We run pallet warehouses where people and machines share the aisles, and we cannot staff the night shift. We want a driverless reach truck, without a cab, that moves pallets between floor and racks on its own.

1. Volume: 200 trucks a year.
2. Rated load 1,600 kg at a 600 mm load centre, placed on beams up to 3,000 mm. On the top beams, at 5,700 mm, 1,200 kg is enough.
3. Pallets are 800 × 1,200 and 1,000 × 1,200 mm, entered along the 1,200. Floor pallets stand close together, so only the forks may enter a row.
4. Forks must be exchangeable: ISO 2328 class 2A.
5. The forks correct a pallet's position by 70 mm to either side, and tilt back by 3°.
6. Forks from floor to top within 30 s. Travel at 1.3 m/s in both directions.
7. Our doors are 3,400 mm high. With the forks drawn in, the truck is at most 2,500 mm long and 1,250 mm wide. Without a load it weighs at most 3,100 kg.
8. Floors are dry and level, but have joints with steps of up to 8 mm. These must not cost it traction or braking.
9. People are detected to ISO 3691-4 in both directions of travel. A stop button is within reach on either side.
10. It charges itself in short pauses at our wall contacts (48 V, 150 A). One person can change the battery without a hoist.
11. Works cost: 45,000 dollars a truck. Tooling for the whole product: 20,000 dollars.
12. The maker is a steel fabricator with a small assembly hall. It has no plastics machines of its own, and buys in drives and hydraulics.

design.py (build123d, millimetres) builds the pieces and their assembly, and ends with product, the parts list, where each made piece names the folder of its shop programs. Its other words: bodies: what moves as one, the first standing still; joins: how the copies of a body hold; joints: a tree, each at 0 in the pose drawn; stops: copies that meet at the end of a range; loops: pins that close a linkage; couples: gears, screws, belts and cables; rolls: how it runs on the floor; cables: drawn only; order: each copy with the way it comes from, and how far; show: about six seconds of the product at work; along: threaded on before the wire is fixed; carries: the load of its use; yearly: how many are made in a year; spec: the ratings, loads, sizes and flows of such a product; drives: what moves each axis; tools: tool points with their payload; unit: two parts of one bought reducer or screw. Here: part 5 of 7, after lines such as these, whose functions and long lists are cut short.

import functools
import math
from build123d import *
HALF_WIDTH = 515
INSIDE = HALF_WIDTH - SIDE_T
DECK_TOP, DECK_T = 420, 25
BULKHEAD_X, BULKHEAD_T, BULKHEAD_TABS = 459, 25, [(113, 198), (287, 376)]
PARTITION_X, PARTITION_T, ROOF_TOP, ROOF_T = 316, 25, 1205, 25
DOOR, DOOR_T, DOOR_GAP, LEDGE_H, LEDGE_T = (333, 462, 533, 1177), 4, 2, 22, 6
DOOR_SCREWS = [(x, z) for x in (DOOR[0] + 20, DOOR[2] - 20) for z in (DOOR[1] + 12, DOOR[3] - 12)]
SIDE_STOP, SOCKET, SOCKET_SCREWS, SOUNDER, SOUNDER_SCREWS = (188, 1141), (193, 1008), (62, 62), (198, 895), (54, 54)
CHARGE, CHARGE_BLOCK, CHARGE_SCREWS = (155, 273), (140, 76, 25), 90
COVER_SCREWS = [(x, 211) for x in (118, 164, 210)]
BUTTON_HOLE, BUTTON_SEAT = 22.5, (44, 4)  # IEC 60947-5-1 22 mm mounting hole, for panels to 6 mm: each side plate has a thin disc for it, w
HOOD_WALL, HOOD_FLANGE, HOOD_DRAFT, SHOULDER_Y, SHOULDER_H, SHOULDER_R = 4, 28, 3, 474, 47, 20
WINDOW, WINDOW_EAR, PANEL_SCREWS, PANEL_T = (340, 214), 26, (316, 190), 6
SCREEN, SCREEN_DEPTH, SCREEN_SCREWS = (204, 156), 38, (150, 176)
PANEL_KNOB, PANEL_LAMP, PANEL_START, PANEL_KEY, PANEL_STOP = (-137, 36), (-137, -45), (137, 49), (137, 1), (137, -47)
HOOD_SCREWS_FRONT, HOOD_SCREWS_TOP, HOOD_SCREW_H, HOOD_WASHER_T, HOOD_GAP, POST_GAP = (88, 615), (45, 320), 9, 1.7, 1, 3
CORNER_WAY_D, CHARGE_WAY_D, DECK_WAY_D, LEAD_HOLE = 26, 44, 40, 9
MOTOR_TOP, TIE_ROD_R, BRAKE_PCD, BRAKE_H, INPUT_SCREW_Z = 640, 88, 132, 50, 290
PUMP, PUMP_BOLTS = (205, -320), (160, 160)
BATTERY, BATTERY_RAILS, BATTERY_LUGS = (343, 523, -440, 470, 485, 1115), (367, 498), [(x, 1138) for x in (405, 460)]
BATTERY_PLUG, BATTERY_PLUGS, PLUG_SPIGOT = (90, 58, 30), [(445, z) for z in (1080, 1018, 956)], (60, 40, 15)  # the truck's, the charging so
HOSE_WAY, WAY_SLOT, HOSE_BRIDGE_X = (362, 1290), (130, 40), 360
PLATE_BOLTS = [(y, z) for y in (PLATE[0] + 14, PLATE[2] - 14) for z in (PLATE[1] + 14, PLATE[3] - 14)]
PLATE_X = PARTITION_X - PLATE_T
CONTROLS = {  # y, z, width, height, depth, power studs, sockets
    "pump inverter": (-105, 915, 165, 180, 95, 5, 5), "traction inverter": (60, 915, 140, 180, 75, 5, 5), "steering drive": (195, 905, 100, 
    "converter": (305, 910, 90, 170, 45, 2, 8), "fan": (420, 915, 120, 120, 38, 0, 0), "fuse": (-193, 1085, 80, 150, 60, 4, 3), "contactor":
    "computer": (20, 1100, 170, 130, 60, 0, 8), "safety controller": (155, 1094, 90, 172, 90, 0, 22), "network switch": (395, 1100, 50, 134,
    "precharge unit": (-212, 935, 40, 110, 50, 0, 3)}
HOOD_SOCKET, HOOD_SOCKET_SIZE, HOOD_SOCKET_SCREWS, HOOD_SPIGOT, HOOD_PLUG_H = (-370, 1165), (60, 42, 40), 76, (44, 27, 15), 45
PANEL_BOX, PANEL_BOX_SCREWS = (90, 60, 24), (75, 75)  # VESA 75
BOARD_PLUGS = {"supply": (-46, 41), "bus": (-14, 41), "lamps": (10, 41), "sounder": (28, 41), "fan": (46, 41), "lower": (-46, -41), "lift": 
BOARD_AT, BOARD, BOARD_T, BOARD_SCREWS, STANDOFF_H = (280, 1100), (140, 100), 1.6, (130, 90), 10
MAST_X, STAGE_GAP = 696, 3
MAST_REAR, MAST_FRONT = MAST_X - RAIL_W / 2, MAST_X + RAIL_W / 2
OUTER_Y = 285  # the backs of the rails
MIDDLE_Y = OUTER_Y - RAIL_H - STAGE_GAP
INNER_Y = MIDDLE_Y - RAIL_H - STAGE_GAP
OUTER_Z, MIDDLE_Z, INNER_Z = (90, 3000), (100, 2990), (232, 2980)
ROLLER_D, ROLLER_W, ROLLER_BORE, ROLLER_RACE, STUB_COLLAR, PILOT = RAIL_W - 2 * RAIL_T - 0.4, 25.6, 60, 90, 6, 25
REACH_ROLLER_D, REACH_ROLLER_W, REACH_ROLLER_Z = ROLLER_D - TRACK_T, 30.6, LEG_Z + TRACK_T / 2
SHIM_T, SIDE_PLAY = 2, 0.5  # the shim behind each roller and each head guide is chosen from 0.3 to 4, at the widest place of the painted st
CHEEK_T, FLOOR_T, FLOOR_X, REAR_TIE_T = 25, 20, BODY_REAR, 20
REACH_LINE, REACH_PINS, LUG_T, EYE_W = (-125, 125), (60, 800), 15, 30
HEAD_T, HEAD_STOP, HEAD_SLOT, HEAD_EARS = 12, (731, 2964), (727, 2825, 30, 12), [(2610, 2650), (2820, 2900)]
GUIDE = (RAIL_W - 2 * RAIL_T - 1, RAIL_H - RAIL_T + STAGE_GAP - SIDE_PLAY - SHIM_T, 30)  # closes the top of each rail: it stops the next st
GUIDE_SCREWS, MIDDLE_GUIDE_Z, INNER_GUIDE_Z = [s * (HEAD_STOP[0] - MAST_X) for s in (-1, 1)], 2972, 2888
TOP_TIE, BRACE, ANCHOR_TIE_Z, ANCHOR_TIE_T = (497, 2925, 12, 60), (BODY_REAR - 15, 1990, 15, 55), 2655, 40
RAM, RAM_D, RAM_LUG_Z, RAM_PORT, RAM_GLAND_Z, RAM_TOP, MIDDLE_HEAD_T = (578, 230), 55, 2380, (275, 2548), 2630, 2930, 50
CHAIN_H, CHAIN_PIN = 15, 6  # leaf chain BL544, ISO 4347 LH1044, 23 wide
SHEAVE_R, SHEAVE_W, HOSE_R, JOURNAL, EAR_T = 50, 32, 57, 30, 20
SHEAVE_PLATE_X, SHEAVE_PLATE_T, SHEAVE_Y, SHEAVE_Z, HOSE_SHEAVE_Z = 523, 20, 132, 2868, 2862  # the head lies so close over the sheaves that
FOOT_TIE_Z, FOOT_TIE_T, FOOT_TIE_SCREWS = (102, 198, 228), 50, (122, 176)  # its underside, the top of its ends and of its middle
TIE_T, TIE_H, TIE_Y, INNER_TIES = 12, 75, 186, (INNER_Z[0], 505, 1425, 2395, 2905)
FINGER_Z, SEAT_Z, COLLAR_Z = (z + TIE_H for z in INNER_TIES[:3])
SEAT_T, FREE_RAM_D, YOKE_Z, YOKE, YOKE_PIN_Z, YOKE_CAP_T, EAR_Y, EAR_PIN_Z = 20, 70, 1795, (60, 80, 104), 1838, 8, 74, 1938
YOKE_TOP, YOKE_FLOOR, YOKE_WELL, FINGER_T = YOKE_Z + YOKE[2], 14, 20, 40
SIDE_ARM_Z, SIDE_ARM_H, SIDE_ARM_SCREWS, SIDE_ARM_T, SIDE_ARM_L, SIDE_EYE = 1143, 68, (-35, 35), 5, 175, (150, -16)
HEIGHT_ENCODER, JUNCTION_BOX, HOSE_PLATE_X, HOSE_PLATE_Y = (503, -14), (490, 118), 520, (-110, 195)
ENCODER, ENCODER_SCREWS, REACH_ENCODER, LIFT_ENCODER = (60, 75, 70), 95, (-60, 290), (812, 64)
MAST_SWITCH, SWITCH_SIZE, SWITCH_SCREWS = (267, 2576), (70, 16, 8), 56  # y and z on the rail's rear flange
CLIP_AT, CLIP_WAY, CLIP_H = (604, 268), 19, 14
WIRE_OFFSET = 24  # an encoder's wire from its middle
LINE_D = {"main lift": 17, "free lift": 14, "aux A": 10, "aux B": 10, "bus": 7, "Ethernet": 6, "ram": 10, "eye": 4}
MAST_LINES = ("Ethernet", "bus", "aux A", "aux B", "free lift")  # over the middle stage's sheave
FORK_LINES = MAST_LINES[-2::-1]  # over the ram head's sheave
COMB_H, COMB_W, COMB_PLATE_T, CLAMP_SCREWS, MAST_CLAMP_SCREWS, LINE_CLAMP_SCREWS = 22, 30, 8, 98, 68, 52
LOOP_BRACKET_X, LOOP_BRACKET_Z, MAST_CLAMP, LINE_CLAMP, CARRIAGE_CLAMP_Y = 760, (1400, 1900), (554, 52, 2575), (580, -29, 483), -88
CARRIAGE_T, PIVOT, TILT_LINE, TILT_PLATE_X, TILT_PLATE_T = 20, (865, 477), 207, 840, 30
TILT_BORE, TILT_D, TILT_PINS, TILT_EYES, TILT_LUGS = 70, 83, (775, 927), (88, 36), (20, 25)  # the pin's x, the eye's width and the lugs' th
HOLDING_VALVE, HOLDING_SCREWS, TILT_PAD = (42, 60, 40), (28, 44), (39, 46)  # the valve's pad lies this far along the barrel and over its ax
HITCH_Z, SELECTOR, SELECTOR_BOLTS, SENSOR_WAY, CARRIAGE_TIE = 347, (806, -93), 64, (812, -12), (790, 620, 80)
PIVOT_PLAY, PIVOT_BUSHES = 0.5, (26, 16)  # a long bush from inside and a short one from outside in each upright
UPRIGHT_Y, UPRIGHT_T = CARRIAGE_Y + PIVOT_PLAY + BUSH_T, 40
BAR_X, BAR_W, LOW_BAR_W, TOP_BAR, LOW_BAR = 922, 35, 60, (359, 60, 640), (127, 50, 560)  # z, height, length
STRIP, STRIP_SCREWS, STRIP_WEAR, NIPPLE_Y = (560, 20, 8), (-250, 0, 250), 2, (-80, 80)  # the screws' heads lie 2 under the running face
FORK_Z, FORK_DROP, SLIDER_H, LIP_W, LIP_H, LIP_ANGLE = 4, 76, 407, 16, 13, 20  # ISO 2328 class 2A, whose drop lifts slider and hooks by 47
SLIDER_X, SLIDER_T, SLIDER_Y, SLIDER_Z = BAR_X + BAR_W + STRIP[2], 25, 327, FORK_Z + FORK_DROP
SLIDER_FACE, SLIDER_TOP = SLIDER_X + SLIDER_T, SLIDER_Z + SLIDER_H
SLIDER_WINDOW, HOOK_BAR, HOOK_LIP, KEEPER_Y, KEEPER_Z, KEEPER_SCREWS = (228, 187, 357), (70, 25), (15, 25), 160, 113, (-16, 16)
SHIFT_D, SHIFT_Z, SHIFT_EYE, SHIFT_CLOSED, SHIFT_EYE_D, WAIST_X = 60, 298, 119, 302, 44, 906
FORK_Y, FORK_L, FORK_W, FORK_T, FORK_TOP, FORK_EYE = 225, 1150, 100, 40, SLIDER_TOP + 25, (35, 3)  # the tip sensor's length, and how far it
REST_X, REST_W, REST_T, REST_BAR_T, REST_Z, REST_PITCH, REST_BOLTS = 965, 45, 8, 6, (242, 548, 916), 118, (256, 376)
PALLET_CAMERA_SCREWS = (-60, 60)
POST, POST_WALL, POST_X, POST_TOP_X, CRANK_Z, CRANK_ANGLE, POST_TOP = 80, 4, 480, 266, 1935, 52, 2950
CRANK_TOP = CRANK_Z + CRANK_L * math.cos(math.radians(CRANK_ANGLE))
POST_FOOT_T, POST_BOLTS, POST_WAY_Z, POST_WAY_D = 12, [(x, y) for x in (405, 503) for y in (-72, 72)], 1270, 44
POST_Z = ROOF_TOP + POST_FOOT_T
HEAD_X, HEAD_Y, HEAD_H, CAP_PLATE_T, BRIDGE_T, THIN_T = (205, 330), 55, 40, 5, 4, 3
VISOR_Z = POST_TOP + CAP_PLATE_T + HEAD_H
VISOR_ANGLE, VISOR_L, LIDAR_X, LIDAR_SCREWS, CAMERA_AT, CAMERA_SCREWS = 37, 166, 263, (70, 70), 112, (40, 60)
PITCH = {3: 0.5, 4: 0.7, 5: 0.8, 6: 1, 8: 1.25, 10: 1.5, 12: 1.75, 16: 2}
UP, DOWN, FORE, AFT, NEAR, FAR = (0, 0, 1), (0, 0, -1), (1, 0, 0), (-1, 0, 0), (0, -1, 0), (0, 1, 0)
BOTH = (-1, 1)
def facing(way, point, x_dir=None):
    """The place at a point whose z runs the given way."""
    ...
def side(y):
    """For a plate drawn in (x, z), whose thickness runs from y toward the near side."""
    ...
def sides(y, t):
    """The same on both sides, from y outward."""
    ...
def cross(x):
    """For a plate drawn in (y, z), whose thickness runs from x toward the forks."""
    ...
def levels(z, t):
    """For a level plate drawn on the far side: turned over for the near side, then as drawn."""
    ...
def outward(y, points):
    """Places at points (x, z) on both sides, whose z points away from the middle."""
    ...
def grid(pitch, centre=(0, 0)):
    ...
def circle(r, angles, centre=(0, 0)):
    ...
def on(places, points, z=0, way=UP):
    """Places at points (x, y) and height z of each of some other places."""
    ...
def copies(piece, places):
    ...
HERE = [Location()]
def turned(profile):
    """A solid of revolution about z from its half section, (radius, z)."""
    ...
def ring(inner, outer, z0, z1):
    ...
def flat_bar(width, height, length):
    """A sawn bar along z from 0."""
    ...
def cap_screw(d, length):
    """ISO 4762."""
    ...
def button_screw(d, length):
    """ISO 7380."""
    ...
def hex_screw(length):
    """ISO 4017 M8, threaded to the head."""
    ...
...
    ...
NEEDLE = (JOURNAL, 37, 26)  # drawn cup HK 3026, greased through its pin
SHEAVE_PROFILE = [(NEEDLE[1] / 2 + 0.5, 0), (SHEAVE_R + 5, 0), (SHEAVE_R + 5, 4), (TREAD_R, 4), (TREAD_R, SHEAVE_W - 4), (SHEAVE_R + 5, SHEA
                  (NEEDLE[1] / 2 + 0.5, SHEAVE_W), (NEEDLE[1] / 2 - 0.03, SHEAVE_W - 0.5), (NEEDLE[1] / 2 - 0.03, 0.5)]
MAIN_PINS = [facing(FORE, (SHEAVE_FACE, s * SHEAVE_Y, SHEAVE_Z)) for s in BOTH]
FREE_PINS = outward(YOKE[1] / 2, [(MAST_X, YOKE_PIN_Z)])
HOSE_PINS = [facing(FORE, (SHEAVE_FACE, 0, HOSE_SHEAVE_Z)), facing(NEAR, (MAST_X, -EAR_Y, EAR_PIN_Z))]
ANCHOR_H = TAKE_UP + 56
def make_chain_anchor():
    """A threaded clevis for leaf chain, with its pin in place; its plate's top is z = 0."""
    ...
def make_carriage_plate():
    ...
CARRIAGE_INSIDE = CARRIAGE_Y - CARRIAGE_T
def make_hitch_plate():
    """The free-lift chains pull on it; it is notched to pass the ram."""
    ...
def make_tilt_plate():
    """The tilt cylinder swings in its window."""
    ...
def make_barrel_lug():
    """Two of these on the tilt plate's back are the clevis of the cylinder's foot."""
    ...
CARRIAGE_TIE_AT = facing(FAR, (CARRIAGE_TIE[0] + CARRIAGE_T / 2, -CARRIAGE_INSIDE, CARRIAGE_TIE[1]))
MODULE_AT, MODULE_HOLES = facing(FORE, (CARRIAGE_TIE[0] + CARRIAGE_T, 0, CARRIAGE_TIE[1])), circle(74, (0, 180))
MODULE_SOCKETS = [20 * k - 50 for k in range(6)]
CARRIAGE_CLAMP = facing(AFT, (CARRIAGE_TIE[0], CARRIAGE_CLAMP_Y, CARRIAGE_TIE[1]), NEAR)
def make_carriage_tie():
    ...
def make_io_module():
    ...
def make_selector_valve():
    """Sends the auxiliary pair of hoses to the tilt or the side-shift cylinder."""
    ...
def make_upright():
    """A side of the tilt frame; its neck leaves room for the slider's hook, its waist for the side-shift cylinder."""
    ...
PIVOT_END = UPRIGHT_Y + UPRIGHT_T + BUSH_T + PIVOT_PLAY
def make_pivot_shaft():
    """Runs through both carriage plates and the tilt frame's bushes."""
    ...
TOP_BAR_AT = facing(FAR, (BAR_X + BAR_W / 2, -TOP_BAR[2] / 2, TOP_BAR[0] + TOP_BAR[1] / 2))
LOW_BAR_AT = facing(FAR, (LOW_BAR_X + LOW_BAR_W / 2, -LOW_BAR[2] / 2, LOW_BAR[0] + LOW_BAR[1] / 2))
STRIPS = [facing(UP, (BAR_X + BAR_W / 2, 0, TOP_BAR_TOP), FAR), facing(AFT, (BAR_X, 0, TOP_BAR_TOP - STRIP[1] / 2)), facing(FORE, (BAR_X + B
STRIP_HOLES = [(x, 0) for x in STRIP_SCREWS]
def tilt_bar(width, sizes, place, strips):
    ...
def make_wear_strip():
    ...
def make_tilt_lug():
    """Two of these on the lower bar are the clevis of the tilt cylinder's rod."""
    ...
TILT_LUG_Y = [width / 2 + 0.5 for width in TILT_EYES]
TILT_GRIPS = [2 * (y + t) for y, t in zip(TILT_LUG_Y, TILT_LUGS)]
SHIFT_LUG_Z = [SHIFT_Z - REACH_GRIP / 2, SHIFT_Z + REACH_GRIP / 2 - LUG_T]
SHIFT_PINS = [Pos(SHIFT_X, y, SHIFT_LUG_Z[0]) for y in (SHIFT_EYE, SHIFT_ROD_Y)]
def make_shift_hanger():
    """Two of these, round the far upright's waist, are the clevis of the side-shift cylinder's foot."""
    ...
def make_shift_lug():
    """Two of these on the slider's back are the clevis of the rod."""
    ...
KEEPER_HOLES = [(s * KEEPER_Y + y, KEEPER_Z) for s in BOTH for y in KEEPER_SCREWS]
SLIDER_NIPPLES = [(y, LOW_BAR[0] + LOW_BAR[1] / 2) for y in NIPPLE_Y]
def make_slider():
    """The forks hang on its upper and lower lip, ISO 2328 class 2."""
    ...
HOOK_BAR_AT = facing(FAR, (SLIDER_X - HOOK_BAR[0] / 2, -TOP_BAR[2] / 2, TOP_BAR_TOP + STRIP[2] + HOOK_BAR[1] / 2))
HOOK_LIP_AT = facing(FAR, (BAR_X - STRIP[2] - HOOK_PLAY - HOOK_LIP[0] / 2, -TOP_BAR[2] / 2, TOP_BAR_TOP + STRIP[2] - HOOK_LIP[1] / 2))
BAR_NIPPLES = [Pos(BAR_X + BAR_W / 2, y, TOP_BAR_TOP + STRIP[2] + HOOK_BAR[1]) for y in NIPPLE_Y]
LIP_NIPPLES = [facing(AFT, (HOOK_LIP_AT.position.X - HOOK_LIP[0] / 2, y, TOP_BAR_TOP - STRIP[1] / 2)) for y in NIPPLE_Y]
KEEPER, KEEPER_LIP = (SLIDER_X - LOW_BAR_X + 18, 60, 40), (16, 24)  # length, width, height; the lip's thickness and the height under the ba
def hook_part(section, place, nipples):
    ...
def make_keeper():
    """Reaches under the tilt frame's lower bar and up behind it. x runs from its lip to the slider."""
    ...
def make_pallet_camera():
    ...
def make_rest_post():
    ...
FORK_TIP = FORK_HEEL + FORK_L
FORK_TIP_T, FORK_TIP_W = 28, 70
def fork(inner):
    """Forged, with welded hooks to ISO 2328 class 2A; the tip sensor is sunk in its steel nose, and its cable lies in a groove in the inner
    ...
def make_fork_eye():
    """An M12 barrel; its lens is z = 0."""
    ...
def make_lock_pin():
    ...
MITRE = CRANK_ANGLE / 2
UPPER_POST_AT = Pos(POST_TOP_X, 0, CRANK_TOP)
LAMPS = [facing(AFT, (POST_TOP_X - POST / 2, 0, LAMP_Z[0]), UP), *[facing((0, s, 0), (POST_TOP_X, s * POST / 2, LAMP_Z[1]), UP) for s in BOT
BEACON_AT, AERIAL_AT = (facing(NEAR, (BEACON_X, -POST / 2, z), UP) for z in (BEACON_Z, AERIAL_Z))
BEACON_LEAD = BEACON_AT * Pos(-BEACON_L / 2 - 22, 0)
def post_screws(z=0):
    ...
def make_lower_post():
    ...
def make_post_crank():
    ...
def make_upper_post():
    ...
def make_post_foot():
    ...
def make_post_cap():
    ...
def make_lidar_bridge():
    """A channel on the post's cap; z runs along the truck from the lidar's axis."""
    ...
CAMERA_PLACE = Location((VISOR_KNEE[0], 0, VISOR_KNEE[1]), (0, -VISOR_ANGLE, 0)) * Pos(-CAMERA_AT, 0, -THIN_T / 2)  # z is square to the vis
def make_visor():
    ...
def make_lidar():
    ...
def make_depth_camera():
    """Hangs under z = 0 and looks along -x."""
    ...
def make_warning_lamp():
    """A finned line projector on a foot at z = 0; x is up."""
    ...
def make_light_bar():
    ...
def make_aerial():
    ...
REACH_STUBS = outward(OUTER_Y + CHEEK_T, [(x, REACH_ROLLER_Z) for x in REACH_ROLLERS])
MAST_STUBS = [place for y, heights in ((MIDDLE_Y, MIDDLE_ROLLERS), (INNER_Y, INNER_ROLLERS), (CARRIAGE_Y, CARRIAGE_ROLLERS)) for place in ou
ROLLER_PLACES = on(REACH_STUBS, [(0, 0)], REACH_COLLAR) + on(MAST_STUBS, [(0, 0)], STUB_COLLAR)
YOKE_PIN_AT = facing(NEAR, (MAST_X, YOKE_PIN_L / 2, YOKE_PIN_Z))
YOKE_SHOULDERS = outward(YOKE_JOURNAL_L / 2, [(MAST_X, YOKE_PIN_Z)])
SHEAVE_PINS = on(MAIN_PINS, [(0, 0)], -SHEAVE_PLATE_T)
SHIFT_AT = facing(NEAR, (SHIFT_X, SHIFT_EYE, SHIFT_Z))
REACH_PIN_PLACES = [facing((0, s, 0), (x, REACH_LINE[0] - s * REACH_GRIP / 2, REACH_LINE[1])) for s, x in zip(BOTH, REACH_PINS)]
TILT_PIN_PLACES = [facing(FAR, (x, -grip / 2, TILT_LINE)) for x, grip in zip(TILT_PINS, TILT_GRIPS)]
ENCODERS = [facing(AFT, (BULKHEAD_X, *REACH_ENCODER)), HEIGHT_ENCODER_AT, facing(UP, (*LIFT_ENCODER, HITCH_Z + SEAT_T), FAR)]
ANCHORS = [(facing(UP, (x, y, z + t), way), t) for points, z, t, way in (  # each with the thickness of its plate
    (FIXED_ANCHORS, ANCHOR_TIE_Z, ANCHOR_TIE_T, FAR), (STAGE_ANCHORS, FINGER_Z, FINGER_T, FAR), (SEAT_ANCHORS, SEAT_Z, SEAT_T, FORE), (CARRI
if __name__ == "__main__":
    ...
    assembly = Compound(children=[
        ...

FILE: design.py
        *copies(circlip(CIRCLIP_GROOVES[25][0], 3, 4.4, 4.2), on(REACH_PIN_PLACES, [(0, 0)], REACH_GRIP + 0.45)),  # Reach circlip
        # battery and controls
        Location() * make_battery(),  # Battery-1
        *copies(cap_screw(10, 20), on([side(BATTERY[3])], BATTERY_LUGS, 0, DOWN)),  # Battery screw
        *copies(make_battery_plug(), on([side(BATTERY[2])], BATTERY_PLUGS)),  # Battery plug
        cross(PLATE_X) * make_control_plate(),  # Control plate-1
        *copies(cap_screw(8, 20), [facing(AFT, (PLATE_X, y, z)) for y, z in PLATE_BOLTS]),  # Control plate screw
        control_at("pump inverter") * control_unit("pump inverter"),  # Pump inverter-1
        control_at("traction inverter") * control_unit("traction inverter"),  # Traction inverter-1
        control_at("steering drive") * control_unit("steering drive"),  # Steering drive-1
        control_at("converter") * control_unit("converter", fins=7),  # Converter-1
        control_at("fuse") * make_fuse_block(),  # Fuse-1
        control_at("contactor") * control_unit("contactor"),  # Contactor-1
        control_at("precharge unit") * control_unit("precharge unit"),  # Precharge unit-1
        control_at("computer") * control_unit("computer", fins=14),  # Computer-1
        control_at("safety controller") * control_unit("safety controller"),  # Safety controller-1
        control_at("network switch") * control_unit("network switch"),  # Network switch-1
        control_at("inertial unit") * control_unit("inertial unit"),  # Inertial unit-1
        control_at("fan") * make_fan(),  # Fan-1
        *copies(cap_screw(5, 12), control_screws()),  # Control screw
        *copies(make_standoff(), on([BOARD_PLACE], grid(BOARD_SCREWS))),  # Standoff
        BOARD_PLACE * Pos(0, 0, STANDOFF_H) * make_valve_board(),  # Valve board-1
        *copies(cap_screw(3, 6), on([BOARD_PLACE], grid(BOARD_SCREWS), STANDOFF_H + BOARD_T)),  # Board screw
        *copies(make_encoder(), ENCODERS),  # Wire encoder
        *copies(cap_screw(5, 16), on(ENCODERS, circle(ENCODER_SCREWS / 2, (0, 180)), 4)),  # Encoder screw
        # sides, hood and screen
        *copies(make_door(), sides(HALF_WIDTH - DOOR_T, DOOR_T)),  # Door
        *copies(button_screw(5, 10), outward(HALF_WIDTH, DOOR_SCREWS)),  # Door screw
        side(-HALF_WIDTH) * make_service_cover(),  # Service cover-1
        *copies(button_screw(4, 10), on([side(-HALF_WIDTH - THIN_T)], COVER_SCREWS)),  # Service cover screw
        side(-HALF_WIDTH) * Pos(*CHARGE) * make_charging_contacts(),  # Charging contacts-1
        *copies(cap_screw(6, 22), on([side(10 - HALF_WIDTH - CHARGE_BLOCK[2])], circle(CHARGE_SCREWS / 2, (0, 180), CHARGE))),  # Contact screw
        side(-HALF_WIDTH) * Pos(*SOCKET) * make_charging_socket(),  # Charging socket-1
        side(-HALF_WIDTH) * Pos(*SOCKET) * make_socket_cap(),  # Socket cap-1
        *copies(button_screw(5, 12), on([side(-HALF_WIDTH - 6)], grid(SOCKET_SCREWS, SOCKET))),  # Socket screw
        facing(FAR, (SOUNDER[0], -INSIDE, SOUNDER[1])) * make_sounder(),  # Sounder-1
        *copies(cap_screw(4, 10), [facing(FAR, (x, 3 - INSIDE, z)) for x, z in grid(SOUNDER_SCREWS, SOUNDER)]),  # Sounder screw
        *copies(operator(29, 34, 30), [*outward(HALF_WIDTH, [SIDE_STOP]), panel_at(PANEL_STOP)]),  # Stop button
        panel_at(PANEL_KNOB) * operator(46, 40, 12),  # Mode selector-1
        panel_at(PANEL_LAMP) * operator(28, 24, 7),  # Status lamp-1
        panel_at(PANEL_START) * operator(28, 22, 7),  # Reset button-1
        panel_at(PANEL_KEY) * make_key_switch(),  # Key switch-1
        *copies(make_contact_block(), [*outward(HALF_WIDTH - BUTTON_SEAT[1], [SIDE_STOP]), *[panel_at(point, PANEL_T) for point in PANEL_BUTTONS]]),  # Contact block
        Location() * make_hood(),  # Hood-1
        *copies(ring(5, 10, -0.3, HOOD_WASHER_T), hood_screws()),  # Hood washer
        *copies(button_screw(5, 12), on(hood_screws(), [(0, 0)], HOOD_WASHER_T)),  # Hood screw
        panel_at(depth=PANEL_T) * make_screen_panel(),  # Screen panel-1
        *copies(button_screw(5, 10), on([panel_at(depth=-HOOD_WALL)], grid(PANEL_SCREWS))),  # Panel screw
        panel_at(depth=PANEL_T) * make_touch_screen(),  # Touch screen-1
        *copies(button_screw(4, 8), on([panel_at(depth=PANEL_T + 2.5)], grid(SCREEN_SCREWS), 0, DOWN)),  # Screen screw
        PANEL_BOX_AT * make_panel_box(),  # Panel box-1
        *copies(cap_screw(4, 10), on([PANEL_BOX_AT], grid(PANEL_BOX_SCREWS), 3)),  # Panel box screw
        HOOD_SOCKET_AT * make_hood_socket(),  # Hood socket-1
        *copies(cap_screw(5, 12), on([HOOD_SOCKET_AT], HOOD_SOCKET_HOLES, 4)),  # Hood socket screw
        HOOD_SOCKET_AT * Pos(0, 0, HOOD_SOCKET_SIZE[2]) * make_hood_plug(),  # Hood plug-1
        # sensor post
        Pos(0, 0, ROOF_TOP) * make_post_foot(),  # Post foot-1
        Pos(POST_X, 0, POST_Z) * make_lower_post(),  # Lower post-1
        Location((POST_X, 0, CRANK_Z), (0, -CRANK_ANGLE, 0)) * make_post_crank(),  # Post crank-1
        UPPER_POST_AT * make_upper_post(),  # Upper post-1
        Pos(0, 0, POST_TOP) * make_post_cap(),  # Post cap-1
        facing(FORE, (LIDAR_X, 0, POST_TOP + CAP_PLATE_T)) * make_lidar_bridge(),  # Lidar bridge-1
        *copies(cap_screw(12, 25), on(HERE, POST_BOLTS, POST_Z)),  # Post bolt
        side(0) * make_visor(),  # Visor-1
        Pos(LIDAR_X, 0, VISOR_Z + THIN_T) * make_lidar(),  # Lidar-1
        *copies(button_screw(4, 12), on([Pos(LIDAR_X, 0)], grid(LIDAR_SCREWS), VISOR_Z + THIN_T + 4)),  # Lidar screw
        CAMERA_PLACE * make_depth_camera(),  # Depth camera-1
        *copies(button_screw(4, 10), on([CAMERA_PLACE], grid(CAMERA_SCREWS), THIN_T)),  # Camera screw
        *copies(make_warning_lamp(), LAMPS),  # Warning lamp
        BEACON_LEAD * grommet(LEAD_HOLE, 5, POST_WALL + 1),  # Post grommet-1
        *copies(grommet(POST_WAY_D, 39, CAP_PLATE_T), [facing(AFT, (POST_X - POST / 2, 0, POST_WAY_Z)), Pos(LIDAR_X, 0, POST_TOP + CAP_PLATE_T)]),  # Post sleeve
        BEACON_AT * make_light_bar(),  # Light bar-1
        AERIAL_AT * make_aerial(),  # Aerial-1
        *copies(button_screw(4, 8), post_screws(3)),  # Post screw
        # reach carriage and outer mast
        Pos(0, 0, FLOOR_Z) * make_mast_floor(),  # Mast floor-1
        *copies(make_outer_rail(), rails(OUTER_Y, OUTER_Z[0])),  # Outer rail
        cross(FLOOR_X - REAR_TIE_T) * make_rear_tie(),  # Rear tie-1
        *copies(make_cheek(), sides(OUTER_Y, CHEEK_T)),  # Cheek
        *copies(make_rod_lug(), REACH_LUGS),  # Rod lug
        *copies(turned(stub_profile(REACH_COLLAR)), REACH_STUBS),  # Reach stub
        *copies(make_brace_arm(), sides(OUTER_Y, CHEEK_T)),  # Brace arm
        BRACE_AT * flat_bar(*BRACE[2:], 2 * OUTER_Y),  # Brace-1
        *copies(make_ram_lug(), levels(RAM_LUG_Z, LUG_T)),  # Ram lug
        Pos(0, 0, ANCHOR_TIE_Z) * make_anchor_tie(),  # Anchor tie-1
        *copies(make_hose_plate(), on(HOSE_PLATES, [(0, 0)], -COMB_PLATE_T)),  # Hose plate
        *copies(make_loop_bracket(), on(LOOP_CLAMPS, [(0, 0)], -COMB_PLATE_T)),  # Loop bracket
        facing(NEAR, MAST_CLAMP) * make_comb_plate(),  # Comb plate-1
        *copies(make_head_plate(), sides(OUTER_Y, HEAD_T)),  # Head plate
        facing(FAR, (TOP_TIE[0] + TOP_TIE[2] / 2, -OUTER_Y, TOP_TIE[1] + TOP_TIE[3] / 2)) * flat_bar(*TOP_TIE[2:], 2 * OUTER_Y),  # Top tie-1
        *copies(make_guide_shim(), guides(0, SHIM_T)),  # Guide shim
        *copies(make_head_guide(), guides(SHIM_T, GUIDE[1])),  # Head guide
        *copies(ring(13, 37, 0, 3), outward(OUTER_Y + HEAD_T, [HEAD_STOP])),  # Head washer
        *copies(cap_screw(12, 55), outward(OUTER_Y + HEAD_T + 3, [HEAD_STOP])),  # Head stop
        *copies(sunk_screw(12, 40), [place for y, z in ((MIDDLE_Y, MIDDLE_GUIDE_Z), (INNER_Y, INNER_GUIDE_Z)) for place in outward(y, [(MAST_X + x, z) for x in GUIDE_SCREWS])]),  # Guide screw
        SWITCH_AT * make_mast_switch(),  # Mast switch-1
        *copies(button_screw(4, 16), on([SWITCH_AT], SWITCH_HOLES, SWITCH_SIZE[2])),  # Switch screw
        facing(AFT, (MAST_REAR, SWITCH_SIZE[1] / 2 + 1 - MIDDLE_Y, MAST_SWITCH[1]), UP) * flat_bar(40, *SWITCH_SIZE[1:]),  # Mast magnet-1
        *copies(make_cable_clip(), CLIPS),  # Cable clip
        *copies(cap_screw(5, 25), on(CLIPS, [(0, 0)], CLIP_H)),  # Clip screw
        *copies(make_side_arm(), SIDE_ARMS),  # Side arm
        *copies(cap_screw(8, 16), outward(OUTER_Y + SIDE_ARM_T, [(MAST_X + x, SIDE_ARM_Z) for x in SIDE_ARM_SCREWS])),  # Side arm screw
        *copies(make_photo_eye(), [facing(AFT, (MAST_FRONT - SIDE_ARM_T, s * (OUTER_Y + SIDE_EYE[0]), SIDE_ARM_Z + SIDE_EYE[1])) for s in BOTH]),  # Photo eye
        *copies(comb(LOOP_LANES, CLAMP_HOLES), [*LOOP_CLAMPS, BODY_CLAMP]),  # Hose clamp
        HOSE_PLATES[0] * comb(CROSS_LANES, CLAMP_HOLES),  # Pipe clamp-1
        MAST_CLAMP_AT * comb(MAST_LANES, MAST_CLAMP_HOLES),  # Mast clamp-1
        *copies(comb(FORK_LANES, LINE_CLAMP_HOLES), [*LINE_CLAMPS, CARRIAGE_CLAMP]),  # Line clamp
        HOSE_PLATES[1] * make_hose_tee(),  # Hose tee-1
        *copies(cap_screw(6, 30), on([*LOOP_CLAMPS, *HOSE_PLATES, BODY_CLAMP], CLAMP_HOLES, COMB_H) + on([MAST_CLAMP_AT], MAST_CLAMP_HOLES, COMB_H) + on([*LINE_CLAMPS, CARRIAGE_CLAMP], LINE_CLAMP_HOLES, COMB_H)),  # Clamp screw
        JUNCTION_AT * make_junction_box(),  # Junction box-1
        *copies(cap_screw(5, 16), on([JUNCTION_AT], JUNCTION_SCREWS, 4)),  # Junction box screw
        *copies(make_side_ram_barrel(), [Location((*at, OUTER_Z[0]), (0, 0, a)) for at, a in zip(RAMS, (0, 180))]),  # Side ram barrel
        *copies(make_side_ram_rod(), [Location((*at, OUTER_Z[0]), (0, 0, a)) for at, a in zip(RAMS, (0, 180))]),  # Side ram rod
        # middle and inner stage
        *copies(make_middle_rail(), rails(MIDDLE_Y, MIDDLE_Z[0])),  # Middle rail
        Pos(0, 0, RAM_TOP) * make_middle_head(),  # Middle head-1
        cross(SHEAVE_PLATE_X) * make_sheave_plate(),  # Sheave plate-1
        *copies(make_sheave_cheek(), on(MAIN_PINS, [(0, 0)], SHEAVE_W + 1)),  # Sheave cheek
        cross(MAST_X - FOOT_TIE_T / 2) * make_foot_tie(),  # Foot tie-1
        *copies(cap_screw(16, 45), outward(MIDDLE_Y, [(MAST_X, z) for z in FOOT_TIE_SCREWS])),  # Foot tie screw
        *copies(cap_screw(12, 70), on(HERE, RAMS, RAM_TOP + MIDDLE_HEAD_T)),  # Ram screw
        *copies(make_inner_rail(), rails(INNER_Y, INNER_Z[0])),  # Inner rail
        *copies(flat_bar(TIE_T, TIE_H, 2 * TIE_Y), [facing(FAR, (MAST_REAR - TIE_T / 2, -TIE_Y, z + TIE_H / 2)) for z in INNER_TIES]),  # Inner tie
        Pos(0, 0, FINGER_Z) * make_finger_plate(),  # Finger plate-1
        *copies(make_line_plate(), [place * Location((0, 0, -COMB_PLATE_T), (0, 0, turn)) for place, turn in zip(LINE_CLAMPS, (0, 180))]),  # Line plate
        Pos(0, 0, SEAT_Z) * make_ram_seat(),  # Ram seat-1
        *copies(make_seat_gusset(), sides(20, LUG_T)),  # Seat gusset
        Pos(0, 0, COLLAR_Z) * make_ram_collar(),  # Ram collar-1
        *copies(turned(stub_profile(STUB_COLLAR)), MAST_STUBS),  # Mast stub
        *copies(ring(ROLLER_BORE + 0.2, 75, -SHIM_T, 0), ROLLER_PLACES),  # Shim
        *copies(roller_hub(REACH_ROLLER_W), ROLLER_PLACES[:4]),  # Reach roller hub
        *copies(roller(REACH_ROLLER_D, REACH_ROLLER_W), ROLLER_PLACES[:4]),  # Reach roller
        *copies(roller_hub(ROLLER_W), ROLLER_PLACES[4:]),  # Roller hub
        *copies(roller(ROLLER_D, ROLLER_W), ROLLER_PLACES[4:]),  # Roller
        Pos(MAST_X, 0, FREE_RAM_Z) * make_free_ram_barrel(),  # Free ram barrel-1
        Pos(MAST_X, 0, FREE_RAM_Z) * make_free_ram_rod(),  # Free ram rod-1
        Pos(MAST_X, 0, YOKE_Z) * make_yoke(),  # Yoke-1
        Pos(MAST_X, 0, YOKE_TOP) * make_yoke_cap(),  # Yoke cap-1
        facing(NEAR, (MAST_X, EAR_T - EAR_Y, EAR_PIN_Z)) * make_yoke_ear(),  # Yoke ear-1
        Pos(MAST_X, 0, YOKE_Z + YOKE_FLOOR) * cap_screw(12, 35),  # Yoke screw-1
        *copies(make_sheave_pin(), SHEAVE_PINS),  # Sheave pin
        *copies(hex_screw(50), on(HERE, [(SHEAVE_PLATE_X + SHEAVE_PLATE_T / 2, s * SHEAVE_Y) for s in BOTH], SHEAVE_PLATE_Z, DOWN)),  # Sheave pin screw
        YOKE_PIN_AT * make_yoke_pin(),  # Yoke pin-1
        facing(FORE, (MAST_X + YOKE[0] / 2, 0, YOKE_PIN_Z)) * hex_screw(40),  # Yoke pin screw-1
        *copies(ring(*THRUST_WASHER[:2], -THRUST_WASHER[2], 0), YOKE_SHOULDERS),  # Thrust washer
        *copies(make_sheave_retainer(), YOKE_SHOULDERS),  # Sheave retainer
        *copies(lock_nut(16), on(YOKE_SHOULDERS, [(0, 0)], RETAINER_T)),  # Yoke nut
        *copies(make_nipple(), on(SHEAVE_PINS, [(0, 0)], SHEAVE_PIN_L) + outward(YOKE_PIN_L / 2, [(MAST_X, YOKE_PIN_Z)]) + BAR_NIPPLES + LIP_NIPPLES + on([cross(SLIDER_FACE)], SLIDER_NIPPLES)),  # Grease nipple
        *copies(turned(hose_pin_profile()), HOSE_PINS),  # Hose pin
        *copies(turned(SHEAVE_PROFILE), on(MAIN_PINS + FREE_PINS, [(0, 0)], 0.5)),  # Chain sheave
        *copies(ring(*NEEDLE[:2], 0, NEEDLE[2]), on(MAIN_PINS + FREE_PINS, [(0, 0)], 0.5 + (SHEAVE_W - NEEDLE[2]) / 2)),  # Needle bearing
        HOSE_PINS[0] * Pos(0, 0, 0.5) * turned(hose_sheave_profile(MAST_LINES)),  # Hose sheave-1
        HOSE_PINS[1] * Pos(0, 0, 0.5) * turned(hose_sheave_profile(FORK_LINES)),  # Free hose sheave-1
        facing(NEAR, (MAST_X, -EAR_Y, EAR_PIN_Z + HOSE_GUARD)) * make_shoulder_screw(),  # Hose guard screw-1

        *copies(make_chain_anchor(), [place for place, _ in ANCHORS]),  # Chain anchor
        *copies(nut(24, 16, 8), [place * Rot(0, 0, 90) for place, _ in ANCHORS]),  # Setting nut
        *copies(lock_nut(16), [place * facing(DOWN, (0, 0, -t), FAR) for place, t in ANCHORS]),  # Anchor nut
        *copies(lock_nut(16), on(HERE, RAMS, FLOOR_Z, DOWN) + on(HERE, [(MAST_X, 0)], SEAT_Z, DOWN)),  # Ram nut
        # fork carriage, slider and forks
        *copies(make_carriage_plate(), sides(CARRIAGE_INSIDE, CARRIAGE_T)),  # Carriage plate
        Pos(0, 0, HITCH_Z) * make_hitch_plate(),  # Hitch plate-1
        cross(TILT_PLATE_X) * make_tilt_plate(),  # Tilt plate-1
        *copies(make_barrel_lug(), sides(TILT_LUG_Y[0], TILT_LUGS[0])),  # Barrel lug
        CARRIAGE_TIE_AT * make_carriage_tie(),  # Carriage tie-1
        MODULE_AT * make_io_module(),  # Carriage module-1
        *copies(cap_screw(5, 12), on([MODULE_AT], MODULE_HOLES, 4)),  # Module screw
        Pos(*SELECTOR, HITCH_Z + SEAT_T) * make_selector_valve(),  # Selector valve-1
        *copies(cap_screw(6, 22), on(HERE, circle(SELECTOR_BOLTS / 2, (0, 180), SELECTOR), HITCH_Z + SEAT_T + 8)),  # Selector screw
        TILT_AT * make_tilt_barrel(),  # Tilt barrel-1
        TILT_AT * make_tilt_rod(),  # Tilt rod-1
        HOLDING_AT * make_holding_valve(),  # Holding valve-1
        *copies(cap_screw(6, 50), on([HOLDING_AT], grid(HOLDING_SCREWS), HOLDING_VALVE[2])),  # Holding valve screw
        *copies(make_upright(), sides(UPRIGHT_Y, UPRIGHT_T)),  # Upright
        TOP_BAR_AT * tilt_bar(BAR_W, TOP_BAR, TOP_BAR_AT, STRIPS[:2]),  # Top bar-1
        LOW_BAR_AT * tilt_bar(LOW_BAR_W, LOW_BAR, LOW_BAR_AT, STRIPS[2:]),  # Lower bar-1
        *copies(make_tilt_lug(), sides(TILT_LUG_Y[1], TILT_LUGS[1])),  # Tilt lug
        *copies(make_shift_hanger(), [Pos(0, 0, z) for z in SHIFT_LUG_Z]),  # Shift hanger
        *copies(lined_bush(PIVOT_BUSHES[0]), outward(UPRIGHT_Y, [PIVOT])),  # Pivot bush
        *copies(lined_bush(PIVOT_BUSHES[1]), on(outward(UPRIGHT_Y, [PIVOT]), [(0, 0)], UPRIGHT_T, DOWN)),  # Outer pivot bush
        facing(FAR, (PIVOT[0], -PIVOT_END, PIVOT[1])) * make_pivot_shaft(),  # Pivot shaft-1
        *copies(end_washer(44), outward(PIVOT_END, [PIVOT])),  # Pivot washer
        *copies(cap_screw(8, 16), outward(PIVOT_END + 4, [PIVOT])),  # Pivot screw
        TILT_PIN_PLACES[0] * turned(clevis_pin_profile(JOURNAL, TILT_GRIPS[0], TILT_LUGS[0])),  # Barrel pin-1
        TILT_PIN_PLACES[1] * turned(clevis_pin_profile(JOURNAL, TILT_GRIPS[1], TILT_LUGS[1])),  # Tilt pin-1
        *copies(circlip(CIRCLIP_GROOVES[JOURNAL][0], 3.5, 5, 4.2, 1.5), [place * Pos(0, 0, grip + 0.45) for place, grip in zip(TILT_PIN_PLACES, TILT_GRIPS)]),  # Tilt circlip
        *copies(make_wear_strip(), STRIPS),  # Wear strip
        *copies(sunk_screw(5, 16), on(STRIPS, STRIP_HOLES, STRIP[2] - STRIP_WEAR)),  # Strip screw
        cross(SLIDER_X) * make_slider(),  # Slider-1
        HOOK_BAR_AT * hook_part(HOOK_BAR, HOOK_BAR_AT, BAR_NIPPLES),  # Hook bar-1
        HOOK_LIP_AT * hook_part(HOOK_LIP, HOOK_LIP_AT, LIP_NIPPLES),  # Hook lip-1
        *copies(make_shift_lug(), [Pos(0, 0, z) for z in SHIFT_LUG_Z]),  # Shift lug
        *copies(make_keeper(), [Pos(SLIDER_X - KEEPER[0], s * KEEPER_Y, KEEPER_Z - KEEPER_LIP[1] / 2) for s in BOTH]),  # Keeper
        *copies(sunk_screw(10, 45), on([cross(SLIDER_FACE)], KEEPER_HOLES)),  # Keeper screw
        SHIFT_AT * make_shift_barrel(),  # Shift barrel-1
        SHIFT_AT * make_shift_rod(),  # Shift rod-1
        *copies(turned(clevis_pin_profile(25, REACH_GRIP, LUG_T)), SHIFT_PINS),  # Shift pin
        *copies(circlip(CIRCLIP_GROOVES[25][0], 3, 4.4, 4.2), on(SHIFT_PINS, [(0, 0)], REACH_GRIP + 0.45)),  # Shift circlip
        Pos(SLIDER_X + SLIDER_T / 2, 0, SLIDER_WINDOW[1]) * make_pallet_camera(),  # Pallet camera-1
        *copies(cap_screw(5, 12), on([Pos(SLIDER_X + SLIDER_T / 2, 0, SLIDER_WINDOW[1])], [(0, y) for y in PALLET_CAMERA_SCREWS], 4)),  # Pallet camera screw
        Pos(0, -FORK_Y) * fork(inner=1),  # Near fork-1
        Pos(0, FORK_Y) * fork(inner=-1),  # Far fork-1
        *copies(make_fork_eye(), [facing(FORE, (FORK_TIP - FORK_EYE[1], s * FORK_Y, FORK_Z + FORK_T - FORK_TIP_T / 2)) for s in BOTH]),  # Fork eye
        *copies(make_lock_pin(), [Pos(SLIDER_FACE - 8, s * FORK_Y, FORK_TOP) for s in BOTH]),  # Lock pin
        *copies(make_rest_post(), [Pos(REST_X + REST_W / 2, s * (SLIDER_Y + REST_T / 2), REST_Z[0]) for s in BOTH]),  # Backrest post
        facing(FAR, (REST_X + REST_W / 2, -SLIDER_Y - REST_T, REST_Z[2] + REST_BAR_T / 2)) * flat_bar(REST_W, REST_BAR_T, 2 * (SLIDER_Y + REST_T)),  # Backrest top-1
        facing(FAR, (REST_X + REST_W / 2, -SLIDER_Y, REST_Z[1] + REST_BAR_T / 2)) * flat_bar(REST_W, REST_BAR_T, 2 * SLIDER_Y),  # Backrest rail-1
        *copies(flat_bar(REST_W, REST_BAR_T, REST_Z[2] - REST_Z[1] - REST_BAR_T), [Pos(REST_X + REST_W / 2, k * REST_PITCH, REST_Z[1] + REST_BAR_T) for k in range(-2, 3)]),  # Backrest bar
        *copies(button_screw(10, 25), outward(SLIDER_Y + REST_T, [(SLIDER_X + SLIDER_T / 2, z) for z in REST_BOLTS])),  # Backrest screw
    ])


# ---------------------------------------------------------------- product

GREY, DARK, RED, AMBER = "#48494b paint", "#303133 paint", "#ee2f34 plastic", "#d08a20 plastic"


def made(folder, material, finish, **more):
    return {"folder": folder, "material": material, "finish": finish, **more}


def bought(name, material, finish, grams, **more):
    return {"bought": name, "material": material, "finish": finish, "grams": grams, **more}


def male(d, z0, z1, pitch=None):
    return {"male": True, "d": d, "pitch": pitch or PITCH[d], "from": [0, 0, z0], "to": [0, 0, z1]}


def female(d, places, depth, pitch=None):
    return [{"male": False, "d": d, "pitch": pitch or PITCH[d], "from": list(place.position), "to": list((place * Pos(0, 0, -depth)).position)} for place in places]


def each(piece, *span):
    """The names of a piece's copies: up to one number, or from one to another."""
    first, last = (1, *span)[-2:]
    return [f"{piece}-{k}" for k in range(first, last + 1)]


def welds(copy, *others):
    """MAG fillet welds."""
    return [[copy, other, "weld"] for other in others]


def pairs(piece, other, join, count):
    return [[a, b, join] for a, b in zip(each(piece, count), each(other, count))]


def put(names, way=None, travel=None):
    return {"put": names, "from": way, "travel": travel} if way else {"put": names}


ROLLER_HUBS, ROLLERS = each("Reach roller hub", 4) + each("Roller hub", 12), each("Reach roller", 4) + each("Roller", 12)


def rollers(first):
    """The steps that put four rollers, each with its shim, on their stubs."""
    return [put(names, way, 30) for k, way in enumerate((NEAR, NEAR, FAR, FAR), first) for names in ([f"Shim-{k}"], [ROLLER_HUBS[k - 1], ROLLERS[k - 1]])]


def head_guides(first, screw):
    """The steps that close a stage's rails."""
    return [put(each("Guide shim", first, first + 1), UP, 130), put(each("Head guide", first, first + 1), UP, 130),
            put(each("Guide screw", screw, screw + 1), NEAR, 45), put(each("Guide screw", screw + 2, screw + 3), FAR, 45)]


def joint(name, kind, base, moves, at, axis, span=None, **more):
    return {"name": name, "type": kind, "on": base, "moves": moves, "at": list(at), "axis": axis, **({"range": list(span)} if span else {}), **more}


HOSE, PLUS, MINUS, PHASE, SIGNAL = "black rubber", "red rubber", "black rubber", "orange rubber", "#26272a rubber"
BEND = 3.3  # radius of a cable's bends, in diameters
LOOP_X, LOOP_LOW, LOOP_BEND, BEHIND_X, U_TURN_Z = 605, 760, 62, 527, 385  # the hanging loop; where lines pass behind the far ram; their turn on the inner stage
BEHIND_Z = {"free lift": 2250, "aux B": 2266, "aux A": 2280, "bus": 2292, "Ethernet": 2302, "main lift": 2326}


def cable(d, finish, *way):
    """Runs along straight legs that are joined by bends. A body's name in the way says what carries the points after it, a number gives the radius of the next bends (0 the usual one)."""
    body, r, corners = "chassis", 0, []
    for item in way:
        if isinstance(item, str):
            body = item
        elif isinstance(item, (int, float)):
            r = item
        else:
            corners.append((body, Vector(item), r or BEND * d))
    legs = [(b - a).normalized() for (_, a, _), (_, b, _) in zip(corners, corners[1:])]
    stations = [(*corners[0][:2], legs[0])]
    for (body, corner, r), before, after in zip(corners[1:], legs, legs[1:]):
        reach = max(r * math.tan(math.radians(before.get_angle(after)) / 2), 2)
        stations += [(body, corner - before * reach, before), (body, corner + after * reach, after)]
    stations.append((*corners[-1][:2], legs[-1]))
    stations = [a for a, b in zip(stations, stations[1:]) if (a[1] - b[1]).length > 1] + stations[-1:]
    return {"d": d, "finish": finish, "through": [[body, [round(v, 1) for v in at], [round(v, 3) for v in way]] for body, at, way in stations]}


def spot(place, *point):
    return (place * Pos(*point)).position


def at_x(x, point):
    return x, *tuple(point)[1:]


def at_z(z, point):
    return *tuple(point)[:2], z


def stud(name, k):
    return spot(control_at(name), *control_studs(name)[k], CONTROLS[name][4])


def lug(name, k, d):
    """The end of a cable that lies across a stud."""
    return stud(name, k) - (d / 2, 0, 0)


def socket(name, k):
    return spot(control_at(name), *control_sockets(name)[k], CONTROLS[name][4])


def board_plug(name):
    return spot(BOARD_PLACE, *BOARD_PLUGS[name], STANDOFF_H + BOARD_T)


def port(section, row):
    return spot(VALVE_AT, VALVE_SECTIONS[section], (-20, 20)[row], 86)


def battery_plug(k, rise, x):
    """From a battery plug through the partition, as far as x."""
    start = spot(side(BATTERY[2]), BATTERY_PLUGS[k][0] - BATTERY_PLUG[0] / 2, BATTERY_PLUGS[k][1] + rise, BATTERY_PLUG[2] / 2)
    return start, at_x(x, start)


def lead(lane, start, *way, d=5, finish=SIGNAL):
    """Leaves a socket on the control plate for its lane, a plane of x in front of the units."""
    return cable(d, finish, start, at_x(lane, start), *way)


def patch(lane, start, end, **more):
    """The same from socket to socket."""
    return lead(lane, start, at_x(lane, end), end, **more)


def button_lead(x, y):
    """From a contact block's back to the side of the panel box."""
    back, middle, flank = PANEL_T + 46, PANEL_T + SCREEN_DEPTH + PANEL_BOX[2] - 3, math.copysign(PANEL_BOX[0] / 2, x)
    return cable(4, SIGNAL, panel_at((x, y), back).position, panel_at((x, y), back + 16).position, panel_at((1.5 * flank, y / 3), middle).position, panel_at((flank, y / 3), middle).position)


def hood_lead(lane, start, row, d=5):
    """From the control plate into the far side of the hood's socket."""
    end = spot(HOOD_SOCKET_AT, HOOD_SOCKET_SIZE[0] / 2, row, HOOD_SOCKET_SIZE[2] - 12)
    return lead(lane, start, (lane, -150, end.Z), (lane, -235, end.Z), end + (0, 45, 0), end, d=d)


def up_the_post(lane, start, x, y, *end):
    """In at the lower post's hole and up its tubes, x and y off their middle."""
    knee = x * math.tan(math.radians(MITRE))
    return lead(lane, start, (lane, y, POST_WAY_Z + x), (POST_X - x, y, POST_WAY_Z + x), (POST_X - x, y, CRANK_Z - knee), (POST_TOP_X - x, y, CRANK_TOP - knee), *end)


def in_comb(place, ways, line):
    return spot(place, ways[line], 0, LINE_D[line] / 2)


def to_the_mast(line, lane):
    """From a lane through the comb on the roof and the rear wall, down the hanging loop and up the far rail's combs to its turn behind the mast."""
    roof, rail = in_comb(BODY_CLAMP, LOOP_LANES, line), in_comb(LOOP_CLAMPS[0], LOOP_LANES, line)
    return at_x(lane, roof), LOOP_BEND, at_x(LOOP_X, roof), (LOOP_X, roof.Y, LOOP_LOW), "reach carriage", at_z(LOOP_LOW, rail), at_z(BEHIND_Z[line], rail)


def behind_the_ram(line):
    y, z = HOSE_WAY[0] + LOOP_LANES[line], BEHIND_Z[line]
    return (BEHIND_X, y, z), (BEHIND_X, 150, z)


def over_the_mast(line, z):
    """From a height up through the comb under the anchor tie and over the main hose sheave."""
    comb, x, top = in_comb(MAST_CLAMP_AT, MAST_LANES, line), MAST_LANE_X + MAST_LANES[line], HOSE_SHEAVE_Z + HOSE_R
    return 0, at_z(z, comb), at_z(comb.Z + 30, comb), "middle stage", (x, HOSE_R, top - HOSE_R - 20), HOSE_R, (x, HOSE_R, top), (x, -HOSE_R, top), 0, "inner stage"


def to_the_carriage(line):
    """Through both combs at the inner stage's foot, over the free hose sheave and through the comb on the fork carriage."""
    fall, rise, last = (in_comb(place, FORK_LANES, line) for place in (*LINE_CLAMPS, CARRIAGE_CLAMP))
    top, turn = EAR_PIN_Z + HOSE_R, math.hypot(fall.X - rise.X, fall.Y - rise.Y) / 2
    return ((MAST_LANE_X + MAST_LANES[line], -HOSE_R, SEAT_Z + 100), at_z(fall.Z + 30, fall), turn, at_z(U_TURN_Z, fall), at_z(U_TURN_Z, rise), 0, at_z(SEAT_Z + 40, rise), "ram head", (MAST_X - HOSE_R, rise.Y, top - HOSE_R - 20), HOSE_R,
            (MAST_X - HOSE_R, rise.Y, top), (MAST_X + HOSE_R, rise.Y, top), 0, (MAST_X + HOSE_R, rise.Y, top - HOSE_R - 20), "fork carriage", at_z(last.Z + 40, last), at_z(last.Z - 44, last))


def whole_way(line, lane):
    return *to_the_mast(line, lane), *behind_the_ram(line), *over_the_mast(line, BEHIND_Z[line] + 20)


def from_the_valves(section, row, lane):
    start = port(section, row)
    return start, at_x(lane, start), (lane, start.Y, ROOF_TOP)


def from_below(start, line, lane):
    return start, at_x(lane, start), (lane, HOSE_WAY[0] + LOOP_LANES[line], ROOF_TOP + 20)


def module_socket(k, s=-1):
    return spot(MODULE_AT, MODULE_SOCKETS[k], 30 * s, 12)


def junction(k, x):
    """Out of a socket of the junction box, as far as x."""
    start = spot(JUNCTION_AT * side(0), *JUNCTION_SOCKETS[k], 32)
    return "reach carriage", start, at_x(x, start)


def shift_port(k, out=0):
    return spot(SHIFT_AT * Rot(0, 0, 225) * side(0), 0, SHIFT_PORTS[k], SHIFT_D / 2 + 5 + out)


def to_the_slider(start, y):
    """In an arch that gives way to the side shift, over the slider's top and down its face between the forks."""
    rear, front, low, high = TILT_PLATE_X + 12, SLIDER_X - 28, SLIDER_TOP + 28, CARRIAGE_TIE[1] + 30
    return at_z(low + 25, start), (rear, start.Y, low + 25), (rear, start.Y, high), "slider", (front, y, high), (front, y, low), (SLIDER_FACE + 6, y, low)


EYE_Z, MOTOR_BAY = FORK_Z + FORK_T - FORK_TIP_T / 2, MOTOR_TOP + BRAKE_H

# Leaf chains BL544, 66.7 kN each, 6.3 times their load: two on the middle stage's sheaves lift the inner stage, two on the ram head lift the fork carriage.
CHAINS = [cable(CHAIN_H, "blackened steel", SHEAVE_R, first, (*a, z0 + ANCHOR_H), sheave, (*a, top + SHEAVE_R), (*b, top + SHEAVE_R), last, (*b, z1 + ANCHOR_H))
          for first, starts, z0, sheave, top, last, ends, z1 in (
              ("reach carriage", FIXED_ANCHORS, ANCHOR_TIE_Z + ANCHOR_TIE_T, "middle stage", SHEAVE_Z, "inner stage", STAGE_ANCHORS, FINGER_Z + FINGER_T),
              ("inner stage", SEAT_ANCHORS, SEAT_Z + SEAT_T, "ram head", YOKE_PIN_Z, "fork carriage", CARRIAGE_ANCHORS, HITCH_Z + SEAT_T)) for a, b in zip(starts, ends)]

# The wires of the reach, main-lift and free-lift encoders.
WIRES = [cable(1, "steel", (BULKHEAD_X, *REACH_ENCODER), "reach carriage", (FLOOR_X - REAR_TIE_T, *REACH_ENCODER)),
         cable(1, "steel", "reach carriage", (HEIGHT_ENCODER[0] + WIRE_OFFSET, HEIGHT_ENCODER[1], ANCHOR_TIE_Z), "middle stage", (HEIGHT_ENCODER[0] + WIRE_OFFSET, HEIGHT_ENCODER[1], SHEAVE_PLATE_Z)),
         cable(1, "steel", "fork carriage", (LIFT_ENCODER[0] - WIRE_OFFSET, LIFT_ENCODER[1], HITCH_Z + SEAT_T + ENCODER[2]), "ram head", (LIFT_ENCODER[0] - WIRE_OFFSET, LIFT_ENCODER[1], YOKE_TOP))]

SUCTION, RETURN = spot(TANK_AT["suction"], -20, -17, 28), spot(TANK_AT["filter"], 0, -38, 62)
PUMP_IN, PUMP_OUT = (Vector(PUMP[0], PUMP[1] + s * 58, DECK_TOP + PUMP_Z + 65) for s in (1, -1))
REACH_A, REACH_B = (Vector(REACH_PINS[0] + x, REACH_LINE[0] + 48, REACH_LINE[1]) for x in REACH_PORTS)
TEE, CROSSING = Vector(HOSE_PLATE_X - LINE_D["ram"] / 2, HOSE_PLATE_Y[1], RAM_PORT[1]), in_comb(HOSE_PLATES[0], CROSS_LANES, "eye")
SELECTOR_FRONT, SELECTOR_REAR = (Vector(SELECTOR[0] + x, SELECTOR[1], HITCH_Z + SEAT_T) for x in (24, -24))
FREE_PORT = Vector(*circle(FREE_RAM_D / 2, [207], (MAST_X, 0))[0], FREE_RAM_Z + 15)
HOLDING_PORTS = [spot(HOLDING_AT, s * HOLDING_VALVE[0] / 4, -HOLDING_VALVE[1] / 2, HOLDING_VALVE[2] / 2) for s in BOTH]
